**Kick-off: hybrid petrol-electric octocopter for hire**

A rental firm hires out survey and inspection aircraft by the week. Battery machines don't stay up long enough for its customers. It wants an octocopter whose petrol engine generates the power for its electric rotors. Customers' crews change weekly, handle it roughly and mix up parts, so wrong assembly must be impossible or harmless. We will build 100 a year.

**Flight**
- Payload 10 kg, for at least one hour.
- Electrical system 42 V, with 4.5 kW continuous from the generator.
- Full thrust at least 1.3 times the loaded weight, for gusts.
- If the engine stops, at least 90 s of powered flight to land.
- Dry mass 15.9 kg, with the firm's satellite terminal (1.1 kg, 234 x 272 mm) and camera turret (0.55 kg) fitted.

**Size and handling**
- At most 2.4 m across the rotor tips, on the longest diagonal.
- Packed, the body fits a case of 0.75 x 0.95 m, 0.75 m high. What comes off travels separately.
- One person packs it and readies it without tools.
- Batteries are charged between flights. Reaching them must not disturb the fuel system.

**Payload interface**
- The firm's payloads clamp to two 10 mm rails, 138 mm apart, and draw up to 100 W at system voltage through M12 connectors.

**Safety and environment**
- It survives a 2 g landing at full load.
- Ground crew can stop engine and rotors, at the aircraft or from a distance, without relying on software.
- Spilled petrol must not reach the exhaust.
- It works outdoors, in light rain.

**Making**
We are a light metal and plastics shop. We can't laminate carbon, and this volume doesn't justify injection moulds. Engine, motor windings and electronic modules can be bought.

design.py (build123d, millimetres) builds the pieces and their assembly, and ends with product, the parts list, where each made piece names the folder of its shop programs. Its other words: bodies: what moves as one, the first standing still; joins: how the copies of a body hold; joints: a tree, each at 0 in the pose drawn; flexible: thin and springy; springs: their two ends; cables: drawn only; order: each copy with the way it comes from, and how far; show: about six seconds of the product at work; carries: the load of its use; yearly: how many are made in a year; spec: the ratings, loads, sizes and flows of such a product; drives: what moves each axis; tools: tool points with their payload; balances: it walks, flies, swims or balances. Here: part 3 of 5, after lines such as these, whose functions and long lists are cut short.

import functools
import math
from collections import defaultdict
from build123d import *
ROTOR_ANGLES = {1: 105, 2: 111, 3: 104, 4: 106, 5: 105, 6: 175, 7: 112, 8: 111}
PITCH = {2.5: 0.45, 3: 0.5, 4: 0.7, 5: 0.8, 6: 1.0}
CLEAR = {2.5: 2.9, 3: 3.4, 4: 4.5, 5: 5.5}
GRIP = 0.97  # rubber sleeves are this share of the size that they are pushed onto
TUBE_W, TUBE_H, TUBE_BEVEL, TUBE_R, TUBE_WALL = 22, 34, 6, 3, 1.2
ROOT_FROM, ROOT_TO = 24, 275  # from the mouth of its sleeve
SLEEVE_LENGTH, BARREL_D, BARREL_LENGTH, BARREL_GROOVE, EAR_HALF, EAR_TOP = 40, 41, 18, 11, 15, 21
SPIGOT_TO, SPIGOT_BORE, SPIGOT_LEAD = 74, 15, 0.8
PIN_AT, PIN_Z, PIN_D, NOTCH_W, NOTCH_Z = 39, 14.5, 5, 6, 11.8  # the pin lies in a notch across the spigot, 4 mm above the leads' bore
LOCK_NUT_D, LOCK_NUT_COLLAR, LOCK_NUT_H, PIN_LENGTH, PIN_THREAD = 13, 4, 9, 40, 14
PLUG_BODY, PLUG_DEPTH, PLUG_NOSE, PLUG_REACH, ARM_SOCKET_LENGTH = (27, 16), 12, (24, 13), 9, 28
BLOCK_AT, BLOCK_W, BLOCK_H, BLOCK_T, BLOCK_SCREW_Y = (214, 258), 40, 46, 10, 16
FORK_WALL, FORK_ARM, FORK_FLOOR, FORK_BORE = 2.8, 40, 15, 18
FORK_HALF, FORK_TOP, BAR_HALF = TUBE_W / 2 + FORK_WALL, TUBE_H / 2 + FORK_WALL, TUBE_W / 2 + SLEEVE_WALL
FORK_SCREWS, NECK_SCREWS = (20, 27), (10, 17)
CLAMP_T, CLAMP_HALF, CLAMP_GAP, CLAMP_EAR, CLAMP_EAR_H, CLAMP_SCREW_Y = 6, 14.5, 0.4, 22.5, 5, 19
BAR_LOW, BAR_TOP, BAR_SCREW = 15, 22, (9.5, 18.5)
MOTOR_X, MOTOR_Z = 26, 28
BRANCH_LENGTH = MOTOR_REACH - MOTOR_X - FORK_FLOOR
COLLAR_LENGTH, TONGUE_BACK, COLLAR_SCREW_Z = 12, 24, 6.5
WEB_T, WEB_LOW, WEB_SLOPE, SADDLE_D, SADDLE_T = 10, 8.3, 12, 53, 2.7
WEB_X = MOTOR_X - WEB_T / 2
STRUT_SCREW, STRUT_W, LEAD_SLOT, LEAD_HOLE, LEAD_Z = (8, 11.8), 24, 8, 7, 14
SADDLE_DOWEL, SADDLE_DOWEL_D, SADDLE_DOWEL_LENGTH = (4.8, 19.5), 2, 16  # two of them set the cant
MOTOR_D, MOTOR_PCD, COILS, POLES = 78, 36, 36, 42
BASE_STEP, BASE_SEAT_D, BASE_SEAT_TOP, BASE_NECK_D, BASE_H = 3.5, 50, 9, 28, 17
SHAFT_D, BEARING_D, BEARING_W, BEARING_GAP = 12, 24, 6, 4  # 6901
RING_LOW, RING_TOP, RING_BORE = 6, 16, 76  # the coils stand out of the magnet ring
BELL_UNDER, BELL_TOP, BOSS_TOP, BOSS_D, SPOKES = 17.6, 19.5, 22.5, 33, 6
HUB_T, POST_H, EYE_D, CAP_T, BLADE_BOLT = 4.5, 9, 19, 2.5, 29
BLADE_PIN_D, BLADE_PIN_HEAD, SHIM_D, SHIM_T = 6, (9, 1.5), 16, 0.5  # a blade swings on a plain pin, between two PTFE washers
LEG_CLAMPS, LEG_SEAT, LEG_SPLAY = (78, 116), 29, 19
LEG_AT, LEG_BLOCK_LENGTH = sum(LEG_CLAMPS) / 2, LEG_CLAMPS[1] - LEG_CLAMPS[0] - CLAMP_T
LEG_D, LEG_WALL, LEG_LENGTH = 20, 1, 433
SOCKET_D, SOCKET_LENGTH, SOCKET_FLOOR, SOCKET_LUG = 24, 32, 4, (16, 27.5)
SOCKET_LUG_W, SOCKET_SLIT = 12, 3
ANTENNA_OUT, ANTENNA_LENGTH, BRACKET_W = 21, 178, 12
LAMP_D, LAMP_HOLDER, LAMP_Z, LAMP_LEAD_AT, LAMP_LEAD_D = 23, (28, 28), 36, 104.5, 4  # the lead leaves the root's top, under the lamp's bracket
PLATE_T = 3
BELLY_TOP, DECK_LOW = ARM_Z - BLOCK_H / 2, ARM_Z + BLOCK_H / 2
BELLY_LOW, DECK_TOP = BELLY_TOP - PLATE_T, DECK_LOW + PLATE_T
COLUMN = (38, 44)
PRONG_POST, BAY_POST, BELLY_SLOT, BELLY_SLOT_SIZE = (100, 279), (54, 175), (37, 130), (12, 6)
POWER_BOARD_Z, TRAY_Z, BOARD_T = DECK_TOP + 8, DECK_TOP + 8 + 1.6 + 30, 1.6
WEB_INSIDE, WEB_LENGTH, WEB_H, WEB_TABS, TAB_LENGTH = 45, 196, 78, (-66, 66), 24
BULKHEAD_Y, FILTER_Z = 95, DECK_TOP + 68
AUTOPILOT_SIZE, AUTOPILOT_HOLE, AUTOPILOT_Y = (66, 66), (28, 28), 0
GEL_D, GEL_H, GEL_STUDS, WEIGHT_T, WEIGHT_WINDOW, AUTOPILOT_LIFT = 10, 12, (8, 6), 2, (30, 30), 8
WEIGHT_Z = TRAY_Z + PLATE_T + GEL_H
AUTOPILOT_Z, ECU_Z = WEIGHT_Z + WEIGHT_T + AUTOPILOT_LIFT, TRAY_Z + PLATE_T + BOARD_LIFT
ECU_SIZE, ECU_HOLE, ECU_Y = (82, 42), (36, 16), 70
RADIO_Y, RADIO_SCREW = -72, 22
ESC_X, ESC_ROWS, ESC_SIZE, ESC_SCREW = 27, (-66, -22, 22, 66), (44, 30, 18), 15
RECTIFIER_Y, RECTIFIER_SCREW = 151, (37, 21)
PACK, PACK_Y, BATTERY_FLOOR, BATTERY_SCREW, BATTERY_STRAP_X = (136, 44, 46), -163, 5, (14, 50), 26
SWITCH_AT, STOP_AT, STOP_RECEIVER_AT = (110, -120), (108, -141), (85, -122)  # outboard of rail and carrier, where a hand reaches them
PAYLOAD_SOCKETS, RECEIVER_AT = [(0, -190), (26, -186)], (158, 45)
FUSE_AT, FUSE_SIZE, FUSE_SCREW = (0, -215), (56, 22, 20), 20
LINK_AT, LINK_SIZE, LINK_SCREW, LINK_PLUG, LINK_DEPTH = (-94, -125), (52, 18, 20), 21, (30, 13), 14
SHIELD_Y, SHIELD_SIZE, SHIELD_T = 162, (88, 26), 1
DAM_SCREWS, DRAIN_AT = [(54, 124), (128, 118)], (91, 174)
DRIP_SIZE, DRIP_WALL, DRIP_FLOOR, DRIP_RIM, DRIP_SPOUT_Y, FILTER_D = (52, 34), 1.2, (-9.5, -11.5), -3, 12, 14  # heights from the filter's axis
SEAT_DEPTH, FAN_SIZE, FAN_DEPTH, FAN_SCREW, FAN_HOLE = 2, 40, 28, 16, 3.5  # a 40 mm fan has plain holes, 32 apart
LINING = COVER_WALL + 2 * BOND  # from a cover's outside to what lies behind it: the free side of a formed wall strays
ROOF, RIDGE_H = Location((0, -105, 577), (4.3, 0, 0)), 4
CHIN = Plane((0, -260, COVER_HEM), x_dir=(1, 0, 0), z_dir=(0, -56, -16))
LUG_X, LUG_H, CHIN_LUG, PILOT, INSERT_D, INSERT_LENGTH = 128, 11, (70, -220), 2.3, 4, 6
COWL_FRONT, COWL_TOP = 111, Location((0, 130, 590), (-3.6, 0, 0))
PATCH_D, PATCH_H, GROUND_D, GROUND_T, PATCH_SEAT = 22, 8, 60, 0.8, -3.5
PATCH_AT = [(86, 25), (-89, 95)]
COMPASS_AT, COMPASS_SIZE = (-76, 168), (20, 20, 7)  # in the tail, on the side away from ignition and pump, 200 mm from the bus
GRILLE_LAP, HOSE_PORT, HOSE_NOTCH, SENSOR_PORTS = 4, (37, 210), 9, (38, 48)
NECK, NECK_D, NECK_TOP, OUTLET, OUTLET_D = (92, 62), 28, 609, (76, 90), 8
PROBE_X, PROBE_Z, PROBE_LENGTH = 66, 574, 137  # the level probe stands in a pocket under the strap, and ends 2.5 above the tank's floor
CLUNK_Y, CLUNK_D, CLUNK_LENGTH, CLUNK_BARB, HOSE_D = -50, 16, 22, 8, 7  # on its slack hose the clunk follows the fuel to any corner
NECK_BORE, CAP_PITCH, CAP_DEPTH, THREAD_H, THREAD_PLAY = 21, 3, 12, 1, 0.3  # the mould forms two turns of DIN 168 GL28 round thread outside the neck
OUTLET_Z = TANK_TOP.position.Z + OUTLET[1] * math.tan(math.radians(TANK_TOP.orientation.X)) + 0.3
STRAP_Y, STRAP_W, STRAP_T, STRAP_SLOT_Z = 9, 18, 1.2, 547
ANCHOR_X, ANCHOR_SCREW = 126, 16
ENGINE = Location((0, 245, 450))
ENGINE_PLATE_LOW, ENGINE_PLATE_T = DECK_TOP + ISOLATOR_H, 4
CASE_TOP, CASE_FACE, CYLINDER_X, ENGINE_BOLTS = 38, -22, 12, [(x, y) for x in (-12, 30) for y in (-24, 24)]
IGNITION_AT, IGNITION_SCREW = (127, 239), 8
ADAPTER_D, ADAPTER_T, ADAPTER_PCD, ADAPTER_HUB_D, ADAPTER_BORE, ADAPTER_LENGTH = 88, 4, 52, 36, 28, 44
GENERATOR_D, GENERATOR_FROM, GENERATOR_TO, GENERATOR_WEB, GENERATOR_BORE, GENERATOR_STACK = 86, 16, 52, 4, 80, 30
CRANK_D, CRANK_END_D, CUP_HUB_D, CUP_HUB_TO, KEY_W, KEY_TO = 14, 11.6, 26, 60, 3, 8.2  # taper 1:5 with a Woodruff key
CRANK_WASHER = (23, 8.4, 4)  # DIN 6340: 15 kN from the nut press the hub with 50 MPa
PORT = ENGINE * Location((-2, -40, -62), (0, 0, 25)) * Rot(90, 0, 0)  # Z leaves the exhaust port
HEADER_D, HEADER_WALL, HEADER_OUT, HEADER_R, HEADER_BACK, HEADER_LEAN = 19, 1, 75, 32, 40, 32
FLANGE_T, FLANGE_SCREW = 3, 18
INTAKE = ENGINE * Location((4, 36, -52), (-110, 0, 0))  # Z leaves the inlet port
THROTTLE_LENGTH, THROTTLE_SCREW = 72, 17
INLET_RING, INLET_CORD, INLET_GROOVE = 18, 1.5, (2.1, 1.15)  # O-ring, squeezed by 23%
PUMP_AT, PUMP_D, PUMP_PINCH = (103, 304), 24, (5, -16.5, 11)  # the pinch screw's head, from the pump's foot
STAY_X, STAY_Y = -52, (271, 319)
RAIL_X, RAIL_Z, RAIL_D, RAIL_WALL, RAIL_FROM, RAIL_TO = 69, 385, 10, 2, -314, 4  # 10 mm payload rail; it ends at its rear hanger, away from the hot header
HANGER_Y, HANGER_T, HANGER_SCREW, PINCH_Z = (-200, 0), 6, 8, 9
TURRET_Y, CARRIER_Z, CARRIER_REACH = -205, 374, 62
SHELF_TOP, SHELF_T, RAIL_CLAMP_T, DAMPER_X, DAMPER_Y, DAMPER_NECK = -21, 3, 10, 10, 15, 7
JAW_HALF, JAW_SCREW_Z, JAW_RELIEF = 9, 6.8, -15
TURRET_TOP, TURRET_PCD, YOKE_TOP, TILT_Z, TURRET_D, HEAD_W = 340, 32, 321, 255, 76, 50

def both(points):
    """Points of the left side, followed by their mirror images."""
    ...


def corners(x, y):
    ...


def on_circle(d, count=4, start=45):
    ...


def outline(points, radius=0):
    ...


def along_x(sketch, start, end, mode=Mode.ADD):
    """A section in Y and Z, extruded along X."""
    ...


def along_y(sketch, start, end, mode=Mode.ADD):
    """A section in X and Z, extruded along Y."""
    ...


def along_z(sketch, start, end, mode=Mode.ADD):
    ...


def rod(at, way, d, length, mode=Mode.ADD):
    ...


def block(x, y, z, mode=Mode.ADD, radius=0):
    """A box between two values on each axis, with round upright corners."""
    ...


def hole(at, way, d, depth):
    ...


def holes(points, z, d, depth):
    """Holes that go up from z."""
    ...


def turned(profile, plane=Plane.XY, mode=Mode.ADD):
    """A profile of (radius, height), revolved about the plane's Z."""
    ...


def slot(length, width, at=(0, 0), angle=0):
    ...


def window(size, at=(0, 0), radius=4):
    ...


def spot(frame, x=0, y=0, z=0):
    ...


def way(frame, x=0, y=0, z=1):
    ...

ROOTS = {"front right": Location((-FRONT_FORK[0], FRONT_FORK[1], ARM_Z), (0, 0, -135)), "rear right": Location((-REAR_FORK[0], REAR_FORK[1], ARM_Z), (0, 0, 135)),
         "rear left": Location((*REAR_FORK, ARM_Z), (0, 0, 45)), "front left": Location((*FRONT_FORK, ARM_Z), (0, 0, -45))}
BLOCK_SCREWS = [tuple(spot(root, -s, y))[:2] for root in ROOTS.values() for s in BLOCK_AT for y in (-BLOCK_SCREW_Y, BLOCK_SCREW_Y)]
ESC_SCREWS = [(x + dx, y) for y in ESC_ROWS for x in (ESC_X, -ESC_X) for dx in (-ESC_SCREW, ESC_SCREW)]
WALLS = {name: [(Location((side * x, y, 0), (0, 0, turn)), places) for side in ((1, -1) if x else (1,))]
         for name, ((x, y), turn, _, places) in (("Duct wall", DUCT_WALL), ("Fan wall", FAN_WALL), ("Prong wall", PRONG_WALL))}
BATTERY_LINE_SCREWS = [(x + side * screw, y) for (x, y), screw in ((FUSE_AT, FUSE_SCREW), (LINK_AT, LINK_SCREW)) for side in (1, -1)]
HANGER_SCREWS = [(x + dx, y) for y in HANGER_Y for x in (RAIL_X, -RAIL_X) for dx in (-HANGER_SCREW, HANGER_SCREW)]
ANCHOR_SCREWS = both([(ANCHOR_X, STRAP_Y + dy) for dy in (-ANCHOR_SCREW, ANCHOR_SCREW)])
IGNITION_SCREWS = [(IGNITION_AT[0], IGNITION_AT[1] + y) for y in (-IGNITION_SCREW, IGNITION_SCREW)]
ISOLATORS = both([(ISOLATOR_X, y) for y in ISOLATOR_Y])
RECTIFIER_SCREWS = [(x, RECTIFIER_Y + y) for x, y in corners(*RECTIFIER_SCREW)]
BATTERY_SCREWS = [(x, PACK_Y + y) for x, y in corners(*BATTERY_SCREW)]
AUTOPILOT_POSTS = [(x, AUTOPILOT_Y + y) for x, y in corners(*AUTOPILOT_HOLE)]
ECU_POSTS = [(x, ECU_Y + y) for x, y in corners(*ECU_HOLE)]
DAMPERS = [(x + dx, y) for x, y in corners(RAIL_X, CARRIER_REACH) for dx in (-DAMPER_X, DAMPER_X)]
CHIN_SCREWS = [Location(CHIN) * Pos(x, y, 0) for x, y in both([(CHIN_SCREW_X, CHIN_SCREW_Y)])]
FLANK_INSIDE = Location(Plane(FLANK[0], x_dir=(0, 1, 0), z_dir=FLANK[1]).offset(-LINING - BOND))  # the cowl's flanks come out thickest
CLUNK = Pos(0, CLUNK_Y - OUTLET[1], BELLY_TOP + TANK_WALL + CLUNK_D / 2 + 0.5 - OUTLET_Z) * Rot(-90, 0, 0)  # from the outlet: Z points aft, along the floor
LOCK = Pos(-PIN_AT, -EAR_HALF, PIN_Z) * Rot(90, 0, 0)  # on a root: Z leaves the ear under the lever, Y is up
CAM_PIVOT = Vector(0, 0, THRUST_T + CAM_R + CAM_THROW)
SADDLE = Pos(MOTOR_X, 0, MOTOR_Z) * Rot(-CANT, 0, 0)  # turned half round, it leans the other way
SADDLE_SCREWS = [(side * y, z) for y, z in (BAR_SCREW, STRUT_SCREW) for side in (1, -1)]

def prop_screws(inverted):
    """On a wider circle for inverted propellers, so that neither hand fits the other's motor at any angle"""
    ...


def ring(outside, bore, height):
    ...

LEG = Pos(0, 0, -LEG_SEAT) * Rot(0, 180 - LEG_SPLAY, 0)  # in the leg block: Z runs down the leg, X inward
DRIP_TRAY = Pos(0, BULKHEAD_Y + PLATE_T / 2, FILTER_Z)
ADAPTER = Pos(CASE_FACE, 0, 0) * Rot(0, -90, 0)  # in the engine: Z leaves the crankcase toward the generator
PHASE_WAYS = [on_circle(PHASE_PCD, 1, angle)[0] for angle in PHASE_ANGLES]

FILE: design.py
def make_generator_cup():
    """The nut draws it onto the crankshaft's taper, which carries the torque."""
    web = GENERATOR_TO - GENERATOR_WEB
    with BuildPart() as cup:
        turned([(CRANK_D / 2, web), (GENERATOR_BORE / 2, web), (GENERATOR_BORE / 2, GENERATOR_FROM), (GENERATOR_D / 2, GENERATOR_FROM),
                (GENERATOR_D / 2, GENERATOR_TO - 2), (GENERATOR_D / 2 - 2, GENERATOR_TO), (CUP_HUB_D / 2, GENERATOR_TO), (CUP_HUB_D / 2, CUP_HUB_TO - 0.5),
                (CUP_HUB_D / 2 - 0.5, CUP_HUB_TO), (CRANK_END_D / 2, CUP_HUB_TO)])
        holes(on_circle(52, 6, 30), web, 18, GENERATOR_WEB)  # cooling air
        block((0, KEY_TO), (-KEY_W / 2, KEY_W / 2), (web, CUP_HUB_TO), Mode.SUBTRACT)
    return cup.part


def make_header_flange():
    with BuildPart() as flange:
        along_z(slot(2 * FLANGE_SCREW + 14, 28), 0, FLANGE_T)
        holes([(0, 0)], 0, HEADER_D + 0.3, FLANGE_T)
        holes(both([(FLANGE_SCREW, 0)]), 0, CLEAR[5], FLANGE_T)
    return flange.part


HEADER = PORT * Rot(0, 0, -90 - HEADER_LEAN)  # the header bends toward its X
COUPLER = HEADER * Pos(2 * HEADER_R, 0, HEADER_OUT - HEADER_BACK) * Rot(180, 0, 0)
SPRING, SPRING_X, EYE_AT = COUPLER * Rot(0, 0, 60), 18.2, 28  # a spring holds the joint shut, on the outboard side
PIPE_ELBOW, PIPE_KNEE, PIPE_END, PIPE_D = Vector(-72, 268, 342), Vector(-70, 305, 392), Vector(-48, 334, 482), 48
TAIL_PIPE = Location(Plane(PIPE_END - (PIPE_END - PIPE_KNEE).normalized() * 40, z_dir=(0, 1, -0.1)))  # it blows straight aft, above and beside the air filter
TAIL_LENGTH = 64  # its mouth lies just short of the filter's rear end


def make_header():
    with BuildPart() as header:
        with BuildLine(Plane.XZ) as path:
            Line((0, 0), (0, HEADER_OUT))
            RadiusArc((0, HEADER_OUT), (2 * HEADER_R, HEADER_OUT), HEADER_R)
            Line((2 * HEADER_R, HEADER_OUT), (2 * HEADER_R, HEADER_OUT - HEADER_BACK))
        with BuildSketch():
            Circle(HEADER_D / 2)
            Circle(HEADER_D / 2 - HEADER_WALL, mode=Mode.SUBTRACT)
        sweep(path=path.wire())
    return header.part


def make_spring_eye():
    """X stands out from the pipe's axis."""
    with BuildPart() as eye:
        along_z(slot(12, 8, (SPRING_X - 2, 0)), 0, FLANGE_T)
        block((HEADER_D / 2, SPRING_X), (-4, 4), (0, FLANGE_T))
        holes([(SPRING_X, 0)], 0, 4, FLANGE_T)
    return eye.part


def spring_eye_frame(end):
    return SPRING * Pos(0, FLANGE_T / 2, end * EYE_AT) * Rot(90, 0, 0)


def make_exhaust_spring():
    """Drawn out by 6 mm between its two eyes, it pulls with 15 N; the gas pushes with 5 N."""
    with BuildPart() as spring:
        turned([(2.5, -16), (3.5, -16), (3.5, 16), (2.5, 16)])
        for end in (1, -1):
            rod((0, 0, end * 15.5), (0, end, 0), 0.7, 3.2)
            add(Solid.make_torus(4, 0.5, Plane((0, 0, end * (EYE_AT - 5.15)), z_dir=(1, 0, 0))))
            rod((0, 0, end * 15.3), (0, 0, end), 0.6, EYE_AT - 24.4)
    return spring.part


def make_tuned_pipe():
    """Mitred cones and a can, with the tail pipe at its upper end."""
    knots = [spot(COUPLER, 0, 0, 1), spot(COUPLER, 0, 0, 18), spot(COUPLER, 0, 0, 66), PIPE_ELBOW, PIPE_KNEE, PIPE_END]
    sizes = [HEADER_D, HEADER_D, 35, PIPE_D, PIPE_D, PIPE_D]
    runs = [(b - a).normalized() for a, b in zip(knots, knots[1:])]
    joints = [Plane(at, x_dir=Vector(1, 0, 0) - normal * normal.X, z_dir=normal) for at, normal in zip(knots, [(a + b).normalized() for a, b in zip([runs[0], *runs], [*runs, runs[-1]])])]
    boss = Vector(STAY_X, STAY_Y[1], ENGINE_PLATE_LOW + ENGINE_PLATE_T)
    with BuildPart() as pipe:
        loft([Face(Wire.make_circle(d / 2, joint)) for d, joint in zip(sizes, joints)], ruled=True)
        for d, joint in list(zip(sizes, joints))[2:5]:
            rod(joint.offset(-1).origin, joint.z_dir, d + 1.4, 2)  # weld seams
        rod(TAIL_PIPE.position, way(TAIL_PIPE), 15, TAIL_LENGTH)
        rod(boss, (0, 0, -1), 9, 40)
        add(spring_eye_frame(1) * make_spring_eye())
        hole(boss, (0, 0, -1), 4, 9)
        loft([Face(Wire.make_circle(d / 2 - 1, joint)) for d, joint in zip(sizes, [joints[0].offset(-1), *joints[1:-1], joints[-1].offset(-1)])], ruled=True, mode=Mode.SUBTRACT)
        hole(TAIL_PIPE.position, way(TAIL_PIPE), 13, TAIL_LENGTH + 1)
    return pipe.part


def make_pipe_stay():
    """Hangs the pipe's far end from the engine plate"""
    reach = STAY_Y[1] - STAY_Y[0]
    with BuildPart() as stay:
        along_z(slot(reach + 14, 14, angle=90), 0, FLANGE_T)
        holes([(0, -reach / 2), (0, reach / 2)], 0, CLEAR[4], FLANGE_T)
    return stay.part


def make_throttle_body():
    """With its flange, injector and servo."""
    with BuildPart() as body:
        along_z(slot(2 * THROTTLE_SCREW + 12, 26), 0, 5)
        rod((0, 0, 0), (0, 0, 1), 24, THROTTLE_LENGTH + 12)
        block((-12, 12), (-17, 17), (26, 60), radius=3)
        block((-10, 10), (-40, -17), (30, 58), radius=2)
        rod((8, -8, 44), (1, -0.9, 0), 13, 34)
        hole((0, 0, 0), (0, 0, 1), 16, THROTTLE_LENGTH + 12)
        holes(both([(THROTTLE_SCREW, 0)]), 0, CLEAR[4], 5)
        add(ring(INLET_RING + 2 * INLET_GROOVE[0] - 0.1, INLET_RING - 0.1, INLET_GROOVE[1]), mode=Mode.SUBTRACT)
    return body.part


def make_filter_neck():
    with BuildPart() as neck:
        turned([(12, 0), (15, 0), (15, 12), (23, 12), (23, 17), (12, 17)])
    return neck.part


def make_filter_pleats():
    with BuildPart() as pleats:
        star = [point for a, b in zip(on_circle(45, 20, 0), on_circle(36, 20, 9)) for point in (a, b)]
        along_z(outline(star), 17, 41)
        hole((0, 0, 17), (0, 0, 1), 28, 24)
    return pleats.part


def make_filter_lid():
    with BuildPart() as lid:
        turned([(0, 41), (23, 41), (23, 45), (20, 47), (0, 47)])
    return lid.part


def make_spark_plug():
    """It seats on z = 0, and its thread points to -z."""
    with BuildPart() as plug:
        with BuildSketch():
            RegularPolygon(8, 6, major_radius=False)
        extrude(amount=12)
        turned([(0, -11), (5, -11), (5, 12), (4.5, 12), (4.5, 28), (0, 28)])
    return plug.part


def make_plug_cap():
    with BuildPart() as cap:
        turned([(0, 28), (GRIP * 4.5, 28), (GRIP * 4.5, 16), (7, 16), (7, 37), (5, 39), (0, 39)])
        rod((0, 0, 33), (1, 0, 0), 9, 22)
    return cap.part


def make_fuel_pump():
    with BuildPart() as pump:
        turned([(0, -20), (2, -20), (2, -14), (4, -14), (4, 0), (PUMP_D / 2, 0), (PUMP_D / 2, 46), (5, 54), (2, 54), (2, 62), (0, 62)])
    return pump.part


def make_fuel_filter():
    """Joins both tanks' hoses; its stud points to -z, and a nut holds it on the bulkhead."""
    with BuildPart() as tee:
        turned([(0, -10), (2.5, -10), (2.5, 0), (FILTER_D / 2, 0), (FILTER_D / 2, 22), (2, 24), (2, 30), (0, 30)])
        rod((-14, 0, 8), (1, 0, 0), 4, 28)
    return tee.part


# ---- Electronics that are bought
def unit(size, threads=(), fins=0, root=0.65):
    """A case standing on z = 0, with tapped holes from below and fins on top."""
    x, y, height = size[0] / 2, size[1] / 2, size[2]
    with BuildPart() as case:
        block((-x, x), (-y, y), (0, height), radius=2)
        for k in range(fins):
            middle = (k + 1) * 2 * x / (fins + 1) - x
            block((middle - 1.5, middle + 1.5), (-y, y), (root * height, height), Mode.SUBTRACT)
        if threads:
            holes(threads, 0, 3, 7)
    return case.part


def make_rectifier():
    with BuildPart() as rectifier:
        add(unit((100, 56, 40), corners(*RECTIFIER_SCREW), 14))
        block((-25, 25), (-25, 25), (40, 50), radius=4)  # fan
        turned([(9, 41), (23, 41), (23, 50), (9, 50)], mode=Mode.SUBTRACT)
    return rectifier.part


def make_positioning_antenna():
    """Its top is bonded under the louvres; its ground plane screens it from engine and ignition."""
    with BuildPart() as antenna:
        turned([(0, 0), (PATCH_D / 2, 0), (PATCH_D / 2, PATCH_H), (GROUND_D / 2, PATCH_H), (GROUND_D / 2, PATCH_H + GROUND_T), (0, PATCH_H + GROUND_T)])
    return antenna.part


def make_switch():
    with BuildPart() as switch:
        turned([(0, -14), (4.75, -14), (4.75, -PLATE_T), (3.5, -PLATE_T), (3.5, 3), (2, 3), (2, 8), (0, 8)])
    return switch.part


def make_stop_switch():
    with BuildPart() as switch:
        turned([(0, -18), (7.5, -18), (7.5, -PLATE_T), (6, -PLATE_T), (6, 4), (4.5, 4), (4.5, 8), (0, 8.5)])
    return switch.part


def make_fan():
    """It blows toward -Z."""
    with BuildPart() as fan:
        along_z(window((FAN_SIZE, FAN_SIZE), radius=3), 0, FAN_DEPTH)
        turned([(10, 0), (FAN_SIZE / 2 - 1.5, 0), (FAN_SIZE / 2 - 1.5, FAN_DEPTH), (10, FAN_DEPTH)], mode=Mode.SUBTRACT)
        for angle in (0, 90):
            along_z(slot(FAN_SIZE - 1, 2, angle=angle), 0, 3)
        holes(corners(FAN_SCREW, FAN_SCREW), 0, FAN_HOLE, FAN_DEPTH)
    return fan.part


def link_latch(grow=0.0):
    """The plug's two barbs, with a lead-in on top."""
    x = LINK_PLUG[0] / 2
    along_y(outline(both([(x + 0.5 + grow, 7 - grow), (x + 0.5 + grow, 8), (x - 0.5, 11)])), -3 - grow, 3 + grow, Mode.SUBTRACT if grow else Mode.ADD)


def make_link_socket():
    with BuildPart() as socket:
        add(unit(LINK_SIZE, both([(LINK_SCREW, 0)])))
        along_z(window([size + 0.1 for size in LINK_PLUG], radius=3), 0, LINK_DEPTH, Mode.SUBTRACT)
        link_latch(0.05)
    return socket.part


def make_link_plug():
    """Pinched and pulled out from below, it takes the packs off the bus."""
    with BuildPart() as plug:
        along_z(window(LINK_PLUG, radius=3), -PLATE_T - 9, LINK_DEPTH)
        link_latch()
        for x in (LINK_PLUG[0] / 2 - 2, 2 - LINK_PLUG[0] / 2):  # each barb stands on a springy wall
            block((x - 0.8, x + 0.8), (-LINK_PLUG[1], LINK_PLUG[1]), (-PLATE_T - 6, LINK_DEPTH), Mode.SUBTRACT)
        hole((0, -LINK_PLUG[1], -PLATE_T - 5), (0, 1, 0), 4, 2 * LINK_PLUG[1])  # for a pull cord
    return plug.part


def make_payload_socket():
    """M12 circular connector; its flange lies on z = 0."""
    with BuildPart() as socket:
        turned([(0, -12), (6, -12), (6, 0), (8, 0), (8, 3), (5, 3), (5, 8), (0, 8)])
    return socket.part


def make_payload_plug():
    with BuildPart() as plug:
        turned([(0, -12), (6, -12), (6, -6), (7.5, -6), (7.5, -22), (4, -30), (0, -30)])
    return plug.part


# ---- Camera turret, bought complete
def make_turret_base():
    with BuildPart() as base:
        turned([(0, 305), (10, 305), (10, YOKE_TOP + 0.5), (37, YOKE_TOP + 0.5), (37, 334), (31, 335), (31, TURRET_TOP), (0, TURRET_TOP)])
        holes(on_circle(76, 24), YOKE_TOP, 5, 14)
        rod((-30, -4, 334), (-1, 0, 0), 9, 13)  # service plug
        holes(on_circle(TURRET_PCD), TURRET_TOP - 10, 3, 10)
    return base.part


def make_turret_yoke():
    r = TURRET_D / 2
    with BuildPart() as yoke:
        turned([(0, 216), (r - 10, 216), (r - 2, 226), (r, 240), (r, 311), (r - 2, 314), (31, 314), (31, YOKE_TOP), (0, YOKE_TOP)])
        rod((-r - 2, 0, TILT_Z), (1, 0, 0), 34, 2 * r + 4)  # caps over the tilt bearings
        block((-HEAD_W / 2 - 0.6, HEAD_W / 2 + 0.6), (-50, 50), (200, 299), Mode.SUBTRACT)
        along_x(outline([(-60, 200), (60, 200), (60, 299), (-60, 299)]) - slot(166, 54, (0, 299), 90), -50, 50, Mode.SUBTRACT)
        hole((0, 0, 304.9), (0, 0, 1), 20.1, 20)
        hole((-33, 0, TILT_Z), (1, 0, 0), 14.1, 66)
        for x, z in both([(r - 1, 232), (r - 1, 280), (r - 1, 305)]):
            hole((x, 0, z), (x, 0, 0), 3.5, 2)  # cover screws
    return yoke.part


TURRET_WINDOWS = [(-16, -31, 16), (1, -32, 11), (16, -31, 13)]


def make_turret_head():
    """Its tilt axis is X; it looks toward -Y."""
    with BuildPart() as head:
        along_x(outline([(-32, -43), (12, -43), (34, -18), (34, 20), (16, 36), (-24, 36), (-32, 22)], 9), -HEAD_W / 2, HEAD_W / 2)
        fillet(head.faces().filter_by(Axis.X).edges(), 4)
        rod((-32.5, 0, 0), (1, 0, 0), 14, 65)
        rod((0, -34, 6), (0, 1, 0), 45, 12)
        hole((0, -34, 6), (0, 1, 0), 39, 3)
        for x, z, d in TURRET_WINDOWS:
            hole((x, -40, z), (0, 1, 0), d, 10)
    return head.part


def make_turret_lens():
    with BuildPart() as lens:
        rod((0, -31, 6), (0, -1, 0), 39, 2)
        add(Solid.make_sphere(60).moved(Pos(0, 23.8, 6)).split(Plane.XZ.offset(33)))
    return lens.part


def make_turret_windows():
    with BuildPart() as windows:
        for x, z, d in TURRET_WINDOWS:
            rod((x, -30, z), (0, -1, 0), d, 5)
            hole((x, -35, z), (0, 1, 0), d - 4, 1)
        block((-16, 16), (-33.5, -32), (-33, -30))
    return windows.part


# ---- Standard parts
HEADS = {"ISO4762": {3: (5.5, 3), 4: (7, 4), 5: (8.5, 5)}, "ISO7380": {2.5: (4.7, 1.4), 3: (5.7, 1.65), 4: (7.6, 2.2), 5: (9.5, 2.75)}, "TAPPING": {2.9: (5.5, 2.4)}}


def make_screw(standard, d, length):
    with BuildPart() as screw:
        shank = [(0, -length), (d / 2 - 0.3, -length), (d / 2, 0.3 - length)]
        if standard == "ISO10642":
            top = 0
            turned([*shank, (d / 2, -0.62 * d), (1.12 * d, 0), (0, 0)])
        else:
            across, top = HEADS[standard][d]
            crown = [(across / 2, top - 0.3), (across / 2 - 0.3, top)] if standard == "ISO4762" else [(across / 2, 0.2 * top), (0.4 * across, 0.65 * top), (0.24 * across, top)]
            turned([*shank, (d / 2, 0), (across / 2, 0), *crown, (0, top)])
        with BuildSketch(Plane.XY.offset(top)):
            RegularPolygon(0.33 * d, 6, major_radius=False)
        extrude(amount=-0.35 * d, mode=Mode.SUBTRACT)
    return screw.part


def make_insert():
    with BuildPart() as insert:
        turned([(1.5, 0), (INSERT_D / 2, 0), (INSERT_D / 2, -INSERT_LENGTH), (1.5, -INSERT_LENGTH)])
    return insert.part


def make_dowel(d, length):
    with BuildPart() as dowel:
        rod((0, 0, 0), (0, 0, 1), d, length)
    return dowel.part


def hexagon(across, height, bore, stud=0):
    """Nuts and spacers; with a stud, the tapped hole is blind."""
    with BuildPart() as part:
        with BuildSketch():
            RegularPolygon(across / 2, 6, major_radius=False)
        extrude(amount=height)
        hole((0, 0, height), (0, 0, -1), bore, min(height - 1, 7) if stud else height)
        if stud:
            rod((0, 0, 0), (0, 0, -1), bore, stud)
    return part.part


# ---- Where every copy goes, what moves with what, and the order of assembly
# Screws that go into metal, and the nut on the crankshaft, are set with threadlocker
PLACES, BODIES, JOINS, JOINTS, DRIVES, CABLES, SPRINGS = defaultdict(list), defaultdict(list, frame=[]), [], [], [], [], []
UP, DOWN, FLIP = (0, 0, 1), (0, 0, -1), Rot(180, 0, 0)
ALONG, AGAINST = Rot(0, 90, 0), Rot(0, -90, 0)  # Z onto +X and -X
HANGERS = [Location((side * RAIL_X, y, RAIL_Z), (0, 0, 90 - 90 * side)) for y in HANGER_Y for side in (1, -1)]  # their screws face outward
RECEIVER = FLANK_INSIDE * Pos(*RECEIVER_AT, 0) * Rot(180, 0, 90)
PATCHES = [COWL_TOP * Pos(x, y, PATCH_SEAT) * FLIP for x, y in PATCH_AT]
COMPASS = COWL_TOP * Pos(*COMPASS_AT, -LINING) * FLIP


def listed(vector, digits=3):
    return [round(v, digits) + 0.0 for v in vector]


def place(name, at=Location(), body="frame"):
    PLACES[name].append(at)
    BODIES[body].append(f"{name}-{len(PLACES[name])}")
    return BODIES[body][-1]


def put(copies, side=None, travel=40):
    step = {"put": [copies] if isinstance(copies, str) else list(copies)}
    return step if side is None else {**step, "from": listed(side, 5), "travel": travel}


def group(name, steps, side, travel):
    return [{"group": name, "steps": steps}, put("@" + name, side, travel)]


def fit(name, frames, body="frame", travel=45):
    """Copies that each come in along their own Z: screws, nuts, spacers."""
    sides = defaultdict(list)
    for frame in frames:
        sides[tuple(listed(way(frame), 5))].append(place(name, frame, body))
    return [put(copies, side, travel) for side, copies in sides.items()]


def from_above(points, z):
    return [Pos(x, y, z) for x, y in points]


def from_below(points, z):
    return [Pos(x, y, z) * FLIP for x, y in points]


def join(how, first, *others):
    JOINS.extend([first, other, how] for other in others)


def joint(name, kind, on, at, **more):
    JOINTS.append({"name": name, "type": kind, "on": on, "moves": name, "at": listed(at.position), "axis": listed(way(at), 6), **more})


def cable(d, points, body="frame", finish="black rubber"):
    points = [Vector(p) for p in points]
    runs = [(b - a).normalized() for a, b in zip(points, points[1:])]
    CABLES.append({"d": d, "finish": finish, "through": [[body, listed(p, 1), listed((a + b).normalized())] for p, a, b in zip(points, [runs[0], *runs], [*runs, runs[-1]])]})


def ear_screws(frame, body):
    """The two screws of a tube clamp, one from each side."""
    return fit("Cap screw M3x10", [turn * Pos(0, CLAMP_SCREW_Y, CLAMP_GAP + CLAMP_EAR_H) for turn in (frame, frame * FLIP)], body, 20)

def motor(n, seat, arm):
    """Motor n on its saddle's face."""
    rotor, axis = f"rotor {n}", way(seat)
    spin = seat * Rot(0, 0, ROTOR_ANGLES[n])
    base, stator = place("Motor base", seat, arm), place("Stator", seat * Pos(0, 0, BASE_STEP), arm)
    upper, lower = [[place("Bearing outer ring", seat * Pos(0, 0, z), arm), place("Bearing inner ring", seat * Pos(0, 0, z), rotor)] for z in (BEARING_W + BEARING_GAP, 0)]
    bell, magnets, shaft = place("Bell inverted" if n % 2 else "Bell", spin, rotor), place("Magnet ring", spin * Pos(0, 0, RING_LOW), rotor), place("Motor shaft", spin, rotor)
    clip = place("Circlip", spin * Pos(0, 0, -1), rotor)
    join("glue", base, stator, upper[0], lower[0])  # retaining compound, which lets go when warmed
    join("glue", bell, magnets)
    join("press", bell, shaft)
    join("snap", clip, shaft)
    joint(rotor, "hinge", arm, seat)
    DRIVES.append({"joint": rotor, "by": [stator, magnets], "rated": 1.5, "peak": 2.6, "speed": 26400})  # 0.08 N m an ampere; 32 to 39 N of thrust in hover, 60 N at most
    return [put(base), put(stator, axis), put(upper, -axis), put(place("Bearing spacer", seat * Pos(0, 0, BEARING_W), rotor), -axis), put(lower, -axis),
            *group(f"bell {n}", [put(bell), put(magnets, -axis), put(shaft, axis)], axis, 40), {"put": [clip], "in_place": "opened"}]


def propeller(n, seat):
    rotor, axis, inverted = f"rotor {n}", way(seat), n % 2
    hand = " inverted" if inverted else ""
    hub = seat * Rot(0, 0, ROTOR_ANGLES[n]) * Pos(0, 0, BOSS_TOP)
    ends, top = [hub * Rot(0, 0, turn) * Pos(BLADE_BOLT, 0, 0) for turn in (0, 180)], HUB_T + POST_H + CAP_T
    blades = [place("Blade anticlockwise" if inverted else "Blade clockwise", end * Pos(0, 0, HUB_T + POST_H / 2) * Rot(180 * inverted, 0, 0), rotor) for end in ends]
    shims = lambda z: fit("Blade washer", [end * Pos(0, 0, z) for end in ends], rotor)
    steps = [put(place("Propeller hub" + hand, hub, rotor)), put([place("Blade pin", end, rotor) for end in ends], -axis), *shims(HUB_T), put(blades, axis), *shims(HUB_T + POST_H - SHIM_T),
             put(place("Propeller cap" + hand, hub * Pos(0, 0, HUB_T + POST_H), rotor), axis), *fit("Button screw M4x6", [end * Pos(0, 0, top) for end in ends], rotor)]
    return [*group(f"propeller {n}", steps, axis, 40), *fit("Button screw M3x20", [hub * Pos(x, y, top) for x, y in prop_screws(inverted)], rotor)]


def branch(n, root, turn, fork, arm):
    """Branch n with its motor; odd ones hang theirs underneath."""
    start = root * Rot(0, 0, turn)
    end = start * Pos(FORK_FLOOR + BRANCH_LENGTH, 0, 0) * Rot(180 * (n % 2), 0, 0)
    seat = end * (Pos(MOTOR_X, 0, 0) * Rot(0, 0, 180) * Pos(-MOTOR_X, 0, 0) if n % 2 else Location()) * SADDLE
    out, clamp = way(start, 1, 0, 0), end * Pos(-TONGUE_BACK - CLAMP_T / 2, 0, 0)
    tube, collar, plug = place("Branch", start, arm), place("End collar", end, arm), place("Strut", end, arm)
    halves = [place("Clamp half", clamp, arm), place("Clamp half", clamp * FLIP, arm)]
    web_screws = [end * Pos(WEB_X + WEB_T, y, z) * ALONG for y, z in SADDLE_SCREWS]
    saddle, relief = place("Saddle", seat, arm), place("Saddle bush", end * Pos(WEB_X + WEB_T, 0, LEAD_Z) * ALONG, arm)
    dowels = [place("Dowel 2x16", end * Pos(WEB_X + WEB_T, y, z) * AGAINST, arm) for y, z in both([SADDLE_DOWEL])]
    join("press", saddle, relief)
    join("press", collar, *dowels)
    join("glue", tube, fork, collar)
    join("clamp", tube, *halves)
    steps = [put(tube), put(collar, -out, 380), put(plug, out, 60),
             *fit("Button screw M3x8", [end * Pos(-COLLAR_LENGTH / 2, side * BAR_HALF, z) * Rot(-90 * side, 0, 0) for side in (1, -1) for z in (-COLLAR_SCREW_Z, COLLAR_SCREW_Z)], arm),
             put(halves[0], way(end)), put(halves[1], -way(end)), *ear_screws(clamp, arm),
             *fit("Button screw M3x12", [clamp * Pos(-CLAMP_T / 2, side * BAR_SCREW[0], BAR_SCREW[1]) * AGAINST for side in (1, -1)], arm, 20),
             *group(f"motor {n}", [*motor(n, seat, arm), put(saddle, -way(seat)), put(relief, out),
                                   *fit("Button screw M4x10", [seat * Pos(x, y, -SADDLE_T) * FLIP for x, y in on_circle(MOTOR_PCD)], arm)], way(end), 40),
             put(dowels, out), *fit("Button screw M3x16", web_screws, arm)]
    lane = math.copysign(1, turn)
    inside = [spot(root, PLUG_DEPTH - SPIGOT_TO, 3 * lane), spot(root, -PIN_AT, 3 * lane), spot(root, -18, 3 * lane), spot(root, 0, 4 * lane), spot(start, 22), spot(start, 50), spot(end, -70), spot(end, -40, 0, 1)]
    coil = spot(seat, -31 if n % 2 else 31, 0, BASE_STEP + 0.2)
    cable(5, [*inside, *(spot(end, x, 0, z) for x, z in ((-10, 5), (6, 10), (WEB_X - 3, LEAD_Z - 0.3), (WEB_X + 1, LEAD_Z), (WEB_X + WEB_T, LEAD_Z), (WEB_X + WEB_T + 3, LEAD_Z), (46, 10), (59, 13), (63, 22))), coil], arm)
    pins = [start * side * Pos(x, 0, FORK_TOP) for side in (Location(), FLIP) for x in FORK_SCREWS]
    bush = place("Fork bush", start * Pos(FORK_FLOOR, 0, 0) * ALONG, arm)
    join("press", fork, bush)
    return [put(bush, out), *group(f"branch {n}", steps, out, 60), *fit("Button screw M2.5x4", pins, arm)], propeller(n, seat)


def arm_set(k, name, root):
    """A fork with two branches, and the cam lever whose stud locks and clamps it in its root."""
    arm, out, lock, turns = name + " arm", way(root, 1, 0, 0), root * LOCK, 60 * 360
    fork, plug = place("Fork", root * Rot(0, 0, -45), arm), place("Arm plug", root * Pos(-SPIGOT_TO, 0, 0) * AGAINST, arm)
    join("glue", fork, plug)
    first, second = branch(2 * k + 1, root, 45, fork, arm), branch(2 * k + 2, root, -45, fork, arm)
    heads = fit("Button screw M2.5x4", [root * side * Pos(-s, 0, FORK_TOP) for side in (Location(), FLIP) for s in NECK_SCREWS], arm)
    pin, washer, lever = place("Lock pin", lock, name + " pin"), place("Lock washer", lock, name + " pin"), place("Lock lever", lock, name + " lever")
    far_ear = lock * Pos(0, 0, -2 * EAR_HALF) * FLIP
    nut = place("Adjusting nut", far_ear, name + " nut")
    # With the lever open the nut comes off by hand, the stud is drawn, and the arm pulls out
    freed = {name + " lever": 90, name + " nut": turns}
    joint(name + " pin", "slide", "frame", lock, range=[0, PIN_LENGTH + 2], comes_out=True, after=freed)
    joint(name + " lever", "hinge", name + " pin", lock * Pos(CAM_PIVOT) * ALONG, range=[0, 90], holds_by=[lever, washer])
    joint(name + " nut", "screw", name + " pin", far_ear, pitch=PITCH[PIN_D], range=[0, turns], comes_out=True, after={name + " lever": 90})
    joint(arm, "slide", "frame", root * ALONG, range=[0, SPIGOT_TO - ROOT_FROM + PLUG_REACH + 5], comes_out=True, holds_by=[f"Root-{k + 1}", fork], after={**freed, name + " pin": PIN_LENGTH + 2})
    return [*group(arm, [put(fork), put(plug, -out), *heads, *first[0], *second[0]], out, 70), put([pin, washer, lever], way(lock), 50), put(nut, way(far_ear), 15)], [*first[1], *second[1]]


def root_set(name, root):
    tube, sleeve, socket = place("Root", root), place("Root sleeve", root), place("Arm socket", root * Pos(-SPIGOT_TO, 0, 0) * AGAINST)
    blocks, out = [place("Root block", root * Pos(-s, 0, 0)) for s in BLOCK_AT], way(root, 1, 0, 0)
    dowels = [place("Dowel 3x8", root * Pos(-s, 0, z)) for s, z in ((LEG_AT, -TUBE_H / 2), *((s, -BLOCK_H / 2) for s in BLOCK_AT))]
    join("glue", tube, sleeve, socket, *blocks)
    for dowel, holder in zip(dowels, (socket, *blocks)):
        join("press", holder, dowel)
    return group(name + " root", [put(tube), put(socket, out, 90), put(sleeve, out, 60), put(blocks[0], -out, 80), put(blocks[1], -out, 40), put(dowels, DOWN, 12)], UP, 60)


def leg_set(k, name, root):
    middle, clamps = root * Pos(-LEG_AT, 0, 0), [root * Pos(-s, 0, 0) for s in LEG_CLAMPS]
    leg, out = middle * LEG, way(root, 1, 0, 0)
    lower, upper = [place("Clamp half", c * FLIP) for c in clamps], [place("Clamp half", c) for c in clamps]
    socket, tube, foot = place("Leg socket", leg), place("Leg", leg * Pos(0, 0, SOCKET_FLOOR)), place("Foot", leg * Pos(0, 0, SOCKET_FLOOR + LEG_LENGTH))
    join("clamp", f"Root-{k + 1}", *lower, *upper)
    join("clamp", socket, tube)
    join("press", tube, foot)
    bars = [c * Pos(end * CLAMP_T / 2, side * BAR_SCREW[0], -BAR_SCREW[1]) * Rot(0, 90 * end, 0) for c, end in zip(clamps, (1, -1)) for side in (1, -1)]
    steps = group(name + " leg mount", [put(place("Leg block", middle)), put(lower[0], out), put(lower[1], -out), *fit("Button screw M3x12", bars), put(socket, way(leg)),
                                        *fit("Button screw M5x12", [leg * Pos(0, 0, SOCKET_FLOOR)])], DOWN, 40)
    rest = [*ear_screws(clamps[0], "frame"), *ear_screws(clamps[1], "frame"), put(tube, way(leg)), put(foot, way(leg)),
            *fit("Wing screw", [leg * Pos(SOCKET_LUG[0], SOCKET_LUG_W / 2, SOCKET_LUG[1]) * Rot(-90, 0, 0)], travel=15)]
    if "front" in name:
        seat = clamps[0] * Pos(-CLAMP_T / 2, 0, 0)
        holder, lamp = place("Lamp bracket", seat), place("Lamp", seat * Pos(0, 0, LAMP_Z) * ALONG)
        join("glue", holder, lamp)
        parts = [put(holder), put(upper[0], out),
                 *fit("Tapping screw 2.9x16", [clamps[0] * Pos(CLAMP_T / 2, y, BAR_SCREW[1]) * ALONG for y in (-BAR_SCREW[0], BAR_SCREW[0])]), put(lamp, out)]
        steps += [*group(name + " lamp foot", parts, UP, 40), put(upper[1], UP), *rest]
    else:
        side = 1 if "left" in name else -1
        bracket = clamps[0] * Pos(-CLAMP_T / 2 - BRACKET_W / 2, 0, 0) * Rot(0, 0, 90 + 90 * side)
        base = bracket * Pos(0, ANTENNA_OUT, BAR_TOP)
        parts = [put(place("Antenna bracket", bracket)), put(place("Antenna jack", base), DOWN), *fit("Antenna nut", [base]), put(upper[0], out),
                 *fit("Tapping screw 2.9x13", [clamps[0] * Pos(CLAMP_T / 2, y, BAR_SCREW[1]) * ALONG for y in (-BAR_SCREW[0], BAR_SCREW[0])])]
        steps += [*group(name + " antenna foot", parts, UP, 40), put(upper[1], UP), *rest, *fit("Antenna", [base])]
        cable(2, [spot(base, 0, 0, -8), spot(base, 0, 0, -18), *(spot(root, -s, -side * y, z) for s, y, z in ((98, 25, -18), (125, 22, -28), (155, 14, -24), (175, 13, -16), (196, 13, -14))),
                  (side * 138.5, 176, 441), (side * 138.5, 168, 441), (side * 130, 151, 446), (side * 92, 124, 446), (side * 56, 119, 444), (side * 16, 104, 466), (side * 4, 80, 473), (side * 4, 76, 483),
                  (side * 4, 82, 486), (side * 10, 82, 500), (side * 22, 58, 514), (side * 14, -30, 516), (side * 14, -42, 522), (side * 14, -47, 530), (side * 14, RADIO_Y + 17, 531)])
    return steps


def frame_set():
    belly = place("Belly plate", Pos(0, 0, BELLY_LOW))
    button, stop = from_below([SWITCH_AT, STOP_AT], BELLY_LOW)
    shield, remote = place("Heat shield", Pos(0, SHIELD_Y, BELLY_LOW - SHIELD_T)), place("Stop receiver", Pos(*STOP_RECEIVER_AT, BELLY_TOP))
    chin, inserts = place("Chin bracket"), [place("Insert M3", at * Pos(0, 0, -LINING)) for at in CHIN_SCREWS]
    dam = place("Spill dam", Pos(0, 0, BELLY_TOP))
    join("glue", belly, shield, remote, dam)
    join("press", chin, *inserts)
    steps = [put(belly), put(place("Arming switch", button), UP), *fit("Switch nut", [button]), put(place("Stop switch", stop), UP), *fit("Payload nut", [stop]), put(remote, UP),
             put(shield, DOWN), put(chin, UP), put(inserts, CHIN.z_dir), put(dam, UP), *fit("Tapping screw 2.9x9.5", from_below(both([CHIN_LUG, *DAM_SCREWS]), BELLY_LOW)),
             put([place("Hanger", at) for at in HANGERS], DOWN),
             *fit("Countersunk screw M3x8", from_above(HANGER_SCREWS, BELLY_TOP)), put([place("Strap anchor", Pos(x, STRAP_Y, BELLY_LOW)) for x in (ANCHOR_X, -ANCHOR_X)], DOWN),
             *fit("Countersunk screw M3x12", from_above(ANCHOR_SCREWS, BELLY_TOP)), *fit("Lock nut M3", from_below(ANCHOR_SCREWS, BELLY_LOW - 4)),
             *fit("Speed controller", from_above([(x, y) for y in ESC_ROWS for x in (ESC_X, -ESC_X)], BELLY_TOP)),
             *fit("Spacer M3x46", from_above([*corners(*COLUMN), *both([PRONG_POST, BAY_POST])], BELLY_TOP)), *fit("Ignition", [Pos(*IGNITION_AT, BELLY_TOP)]),
             *fit("Button screw M3x8", from_below([*ESC_SCREWS, *IGNITION_SCREWS, *corners(*COLUMN), *both([BAY_POST]), (-PRONG_POST[0], PRONG_POST[1])], BELLY_LOW))]
    link, payload = [place(name, Pos(*LINK_AT, BELLY_TOP)) for name in ("Link socket", "Link plug")], from_above(PAYLOAD_SOCKETS, BELLY_TOP)
    join("snap", *link)
    steps += [*fit("Fuse", [Pos(*FUSE_AT, BELLY_TOP)]), put(link[0], UP), put(link[1], DOWN), *fit("Button screw M3x8", from_below(BATTERY_LINE_SCREWS, BELLY_LOW)),
              *fit("Payload socket", payload), *fit("Payload nut", from_below(PAYLOAD_SOCKETS, BELLY_LOW))]
    bracket, pump = place("Pump bracket", Pos(0, 0, BELLY_LOW)), place("Fuel pump", Pos(*PUMP_AT, BELLY_LOW))
    join("clamp", bracket, pump)
    steps += [put(bracket, (0, 1, 0)), *fit("Button screw M3x12", from_below([PRONG_POST], BELLY_LOW - 4)), put(pump, UP, 80),
              *fit("Tapping screw 2.9x13", [Pos(*PUMP_AT, BELLY_LOW) * Pos(PUMP_PINCH) * ALONG])]
    for name, root in ROOTS.items():
        steps += root_set(name, root)
    deck = place("Deck", Pos(0, 0, DECK_LOW))
    on_deck = [put(deck), *fit("Isolator", from_above(ISOLATORS, DECK_TOP)), *fit("Button screw M4x10", from_below(ISOLATORS, DECK_LOW)),
               *fit("Rectifier", [Pos(0, RECTIFIER_Y, DECK_TOP)]), *fit("Button screw M3x8", from_below(RECTIFIER_SCREWS, DECK_LOW)),
               *fit("Battery tray", [Pos(0, PACK_Y, DECK_TOP)]), *fit("Tapping screw 2.9x9.5", from_below(BATTERY_SCREWS, DECK_LOW))]
    standing = Pos(0, PLATE_T / 2, BELLY_TOP) * Rot(90, 0, 0)
    ducts, (front,), prongs = ([place(name, at * standing) for at, _ in some] for name, some in WALLS.items())
    blower = WALLS["Fan wall"][0][0] * standing * Pos(0, BLOCK_H / 2, 0)
    fan_screws = [blower * Pos(x, y, 0) for x, y in corners(FAN_SCREW, FAN_SCREW)]
    on_wall = [put(front), *fit("Fan", [blower * Pos(0, 0, PLATE_T)]), *fit("Cap screw M3x40", [at * FLIP for at in fan_screws]),
               *fit("Lock nut M3", [at * Pos(0, 0, PLATE_T + FAN_DEPTH) for at in fan_screws])]
    join("glue", deck, *ducts, front, *prongs)  # their lower tabs sit dry in the belly plate, so that the deck still lifts off
    on_deck += [put([*ducts, *prongs], DOWN), *group("fan", on_wall, DOWN, 40)]
    steps += [*fit("Button screw M4x10", from_below(BLOCK_SCREWS, BELLY_LOW)), *group("deck", on_deck, UP, 60), *fit("Button screw M4x10", from_above(BLOCK_SCREWS, DECK_TOP)),
              *fit("Button screw M3x8", from_above(both([PRONG_POST, BAY_POST]), DECK_TOP))]
    shelf = TRAY_Z + PLATE_T
    on_tray = [put(place("Tray", Pos(0, 0, TRAY_Z))), *fit("Radio", [Pos(0, RADIO_Y, shelf)]), *fit("Button screw M3x8", from_below(both([(RADIO_SCREW, RADIO_Y)]), TRAY_Z)),
               *fit("Damping post", from_above(AUTOPILOT_POSTS, shelf)), *fit("Stud spacer M3x6", from_above(ECU_POSTS, shelf)), *fit("Lock nut M3", from_below([*AUTOPILOT_POSTS, *ECU_POSTS], TRAY_Z)),
               *fit("Autopilot weight", [Pos(0, AUTOPILOT_Y, WEIGHT_Z)]), *fit("Spacer M3x8", from_above(AUTOPILOT_POSTS, WEIGHT_Z + WEIGHT_T)),
               *fit("Autopilot", [Pos(0, AUTOPILOT_Y, AUTOPILOT_Z)]), *fit("Engine controller", [Pos(0, ECU_Y, ECU_Z)]),
               *fit("Button screw M3x5", [*from_above(AUTOPILOT_POSTS, AUTOPILOT_Z + BOARD_T), *from_above(ECU_POSTS, ECU_Z + BOARD_T)])]
    walls = [*(place("Web", Location(Plane((x, 0, DECK_TOP), x_dir=(0, 1, 0), z_dir=(1, 0, 0)))) for x in (WEB_INSIDE, -WEB_INSIDE - PLATE_T)),
             *(place("Bulkhead", Location(Plane.XZ.offset(-y - PLATE_T / 2)) * Pos(0, DECK_TOP, 0)) for y in (-BULKHEAD_Y, BULKHEAD_Y))]
    tee, drip = DRIP_TRAY * Rot(-90, 0, 0), place("Drip tray", DRIP_TRAY)
    join("glue", deck, *walls)
    join("glue", walls[3], drip)
    for web in walls[:2]:
        join("glue", web, *walls[2:])
    steps += [*fit("Stud spacer M3x8", from_above(corners(*COLUMN), DECK_TOP)), *fit("Power board", [Pos(0, 0, POWER_BOARD_Z)]),
              *fit("Stud spacer M3x30", from_above(corners(*COLUMN), POWER_BOARD_Z + BOARD_T)), *group("tray", on_tray, UP, 60),
              *fit("Button screw M3x8", from_above(corners(*COLUMN), shelf)), put(walls[:2], UP, 100), put(walls[2:], UP, 100),
              *fit("Fuel filter", [tee], travel=12), *fit("Lock nut M5", [tee * Pos(0, 0, -PLATE_T) * FLIP], travel=12), put(drip, (0, 1, 0))]
    packs = [place("Battery", Pos(0, PACK_Y + side * (PACK[1] / 2 + 0.2), DECK_TOP + BATTERY_FLOOR)) for side in (-1, 1)]
    straps = [place("Battery strap", Pos(x, PACK_Y, DECK_TOP)) for x in (BATTERY_STRAP_X, -BATTERY_STRAP_X)]
    for strap in straps:
        join("tie", strap, "Battery tray-1", *packs)  # drawn tight and closed by hook and loop
    return [*steps, put(packs[0], UP, 70), put(packs[1], UP, 70), {"put": straps, "in_place": "wound"}]


def engine_set():
    shaft, top = ENGINE * ADAPTER, ENGINE_PLATE_LOW + ENGINE_PLATE_T
    core = [place("Engine", ENGINE), place("Fan housing", ENGINE), place("Crankshaft", shaft, "crank")]
    adapter, stator = place("Generator adapter", shaft), place("Generator stator", shaft * Pos(0, 0, GENERATOR_FROM))
    cup, magnets = place("Generator cup", shaft, "crank"), place("Generator magnets", shaft * Pos(0, 0, GENERATOR_FROM), "crank")
    seat = ENGINE * Pos(CYLINDER_X, 0, -104) * FLIP
    plug, cap = place("Spark plug", seat), place("Plug cap", seat)
    air = [place(name, INTAKE * Pos(0, 0, THROTTLE_LENGTH)) for name in ("Air filter neck", "Air filter", "Air filter lid")]
    bolts = [(x, ENGINE.position.Y + y) for x, y in ENGINE_BOLTS]
    join("glue", adapter, stator)  # stator and magnets are set in an epoxy for 200 C
    join("glue", cup, magnets)
    bushes = [place("Phase bush", shaft * Pos(x, y, ADAPTER_T)) for x, y in PHASE_WAYS]
    join("press", adapter, *bushes)
    join("press", plug, cap)
    join("clamp", air[0], "Throttle body-1")  # by the filter's own band clamp, drawn as part of its neck
    joint("crank", "hinge", "frame", shaft)
    DRIVES.append({"joint": "crank", "by": [stator, magnets], "rated": 4.2, "peak": 5.4, "speed": 66000})  # 17 kPa of shear in the air gap, as in the motors; it also starts the engine
    module = [put(core), put(adapter, way(shaft), 70), *fit("Cap screw M4x12", [shaft * Pos(x, y, ADAPTER_T) for x, y in on_circle(ADAPTER_PCD)]), put(bushes, way(shaft)), put(stator, way(shaft), 60),
              *group("generator rotor", [put(cup), put(magnets, -way(shaft))], way(shaft), 60), *fit("Crank washer", [shaft * Pos(0, 0, CUP_HUB_TO)], "crank"),
              *fit("Nut M8", [shaft * Pos(0, 0, CUP_HUB_TO + CRANK_WASHER[2])], "crank"),
              put(plug, DOWN), put(cap, DOWN), *fit("Inlet ring", [INTAKE * Pos(0, 0, INLET_GROOVE[1] / 2)]), *fit("Throttle body", [INTAKE]),
              *fit("Cap screw M4x12", [INTAKE * Pos(x, 0, 5) for x in (THROTTLE_SCREW, -THROTTLE_SCREW)], travel=15),
              put(air, way(INTAKE)), *fit("Engine spacer", from_above(bolts, ENGINE.position.Z + CASE_TOP)), *fit("Engine plate", [Pos(0, 0, ENGINE_PLATE_LOW)]),
              *fit("Cap screw M5x35", from_above(bolts, top))]
    flange, header = place("Header flange", PORT), place("Header", HEADER)
    coupler, pipe = place("Exhaust coupler", COUPLER * Pos(0, 0, -13)), place("Tuned pipe")
    eye, spring = place("Spring eye", spring_eye_frame(-1)), place("Exhaust spring", SPRING * Pos(SPRING_X, 0, 0))
    join("weld", header, flange, eye)
    SPRINGS.append({"copy": spring, **{key: ["frame", listed(spot(SPRING, SPRING_X, 0, end * (EYE_AT - 1.3)))] for key, end in (("from", -1), ("to", 1))}})
    join("press", coupler, header, pipe)
    return [{"group": "engine", "steps": module}, {"put": ["@engine"], "path": [[0, 0, 1], [7, 0, 1], [7, 0, 260]]}, *fit("Button screw M4x10", from_above(ISOLATORS, top)), *fit("Exhaust gasket", [PORT]),
            *group("header", [put(flange), put(header, way(PORT)), put(eye, way(SPRING, 1, 0, 0))], way(PORT), 60),
            *fit("Cap screw M5x12", [PORT * Pos(x, 0, FLANGE_T) for x in (FLANGE_SCREW, -FLANGE_SCREW)], travel=20), put(coupler, way(COUPLER), 20), put(pipe, way(COUPLER), 120),
            {"put": [spring], "in_place": "opened"}, *fit("Pipe stay", [Pos(STAY_X, sum(STAY_Y) / 2, top)]), *fit("Button screw M4x8", from_above([(STAY_X, y) for y in STAY_Y], top + FLANGE_T))]

def payload_set():
    middle = Pos(0, TURRET_Y, 0)
    clamps = [middle * Pos(x, y + math.copysign(DAMPER_Y, y), RAIL_Z) * Rot(0, 0, 180 if y > 0 else 0) for x, y in corners(RAIL_X, CARRIER_REACH)]
    carrier, grips = place("Carrier", middle * Pos(0, 0, CARRIER_Z)), [place("Rail clamp", c) for c in clamps]
    dampers = [place("Damper", middle * Pos(x, y, RAIL_Z + SHELF_TOP)) for x, y in DAMPERS]
    head = middle * Pos(0, 0, TILT_Z)
    turret = [place("Turret base", middle), place("Turret yoke", middle, "pan"), *(place(name, head, "tilt") for name in ("Turret head", "Turret lens", "Turret windows"))]
    rails = [Pos(x, RAIL_FROM, RAIL_Z) * Rot(-90, 0, 0) for x in (RAIL_X, -RAIL_X)]
    tubes, caps = [place("Rail", r) for r in rails], [place("Rail cap", r) for r in rails]
    for k, damper in enumerate(dampers):
        join("snap", damper, carrier, grips[k // 2])
    for k, tube in enumerate(tubes):
        join("clamp", tube, f"Hanger-{k + 1}", f"Hanger-{k + 3}", grips[k], grips[3 - k])
        join("press", tube, caps[k])
    joint("pan", "hinge", "frame", middle * Pos(0, 0, YOKE_TOP))
    joint("tilt", "hinge", "pan", head * ALONG, range=[-45, 90])
    DRIVES.extend([{"joint": "pan", "by": turret[:2], "rated": 0.2, "peak": 0.3, "speed": 120}, {"joint": "tilt", "by": turret[1:3], "rated": 0.15, "peak": 0.25, "speed": 120}])
    carried = [put(turret), *fit("Turret neck", [middle * Pos(0, 0, TURRET_TOP)]), put(carrier, UP),
               *fit("Cap screw M3x45", [middle * Pos(x, y, CARRIER_Z + PLATE_T) for x, y in on_circle(TURRET_PCD)]), put(dampers, DOWN, 25), put(grips, DOWN, 50)]
    return [put(tubes, (0, -1, 0), 460), put(caps, (0, -1, 0)), *fit("Cap screw M3x14", [at * Pos(7, 0, -PINCH_Z) * ALONG for at in HANGERS], travel=60),
            put(place("Payload plug", Pos(*PAYLOAD_SOCKETS[0], BELLY_TOP)), DOWN, 8), *group("payload", carried, DOWN, 80),
            *fit("Cap screw M3x20", [c * Pos(JAW_HALF, 0, JAW_SCREW_Z) * ALONG for c in clamps], travel=60)]


def tank_set():
    """The tanks slide in from the sides. Hose and clunk go in through the neck."""
    steps = []
    for name, side in (("left", 1), ("right", -1)):
        shell, strap, outlet = place("Tank " + name), place("Strap " + name), Pos(side * OUTLET[0], OUTLET[1], OUTLET_Z)
        seal, pickup, hose, clunk = place("Tank grommet", outlet), place("Pickup", outlet), place("Pickup hose", outlet), place("Clunk", outlet * CLUNK)
        gauge = Pos(side * PROBE_X, STRAP_Y, PROBE_Z)
        probe_seal, probe = place("Tank grommet", gauge), place("Level probe", gauge)
        join("snap", seal, shell, pickup)
        join("snap", probe_seal, shell, probe)
        join("press", hose, pickup, clunk)
        join("tie", strap, shell)  # drawn tight and closed by hook and loop
        rim, tip = Vector(side * NECK[0], NECK[1], NECK_TOP), spot(outlet * CLUNK, 0, -CLUNK_D / 2, -CLUNK_LENGTH)
        joint(name + " cap", "screw", "frame", Pos(rim), pitch=CAP_PITCH, range=[0, 5 * 360], comes_out=True)
        under = [rim.X - tip.X, rim.Y - tip.Y - CLUNK_D / 2]
        inside = [put(shell), put([seal, probe_seal], UP), put(pickup, UP), {"put": [clunk], "turn": {"at": listed(tip), "axis": [1, 0, 0], "angle": 90}, "path": [[*under, 0], [0, 0, 180]]},
                  {"put": [hose], "in_place": "threaded"}, put(probe, UP, PROBE_LENGTH + 20), {**put(place("Tank cap", Pos(rim), name + " cap"), UP, 20), "lead": CAP_PITCH, "at": listed(rim)}]
        steps += [*group(name + " tank", inside, (side, 0, 0), 110), {"put": [strap], "in_place": "threaded"}]
        through = [spot(ROOF, side * HOSE_PORT[0], HOSE_PORT[1] + aft, z) for aft, z in ((4, 8), (1, -12))]
        cable(5, [spot(outlet, 0, 0, 6), spot(outlet, 0, 0, 18), (side * 70, 96, 624), (side * 57, 110, 631), (side * 43, 114, 619), *through, (side * 33, 106, 558),
                  (side * 22, 104.5, FILTER_Z), (side * 14, 104.5, FILTER_Z)], finish="#e6c814 plastic")
    return steps
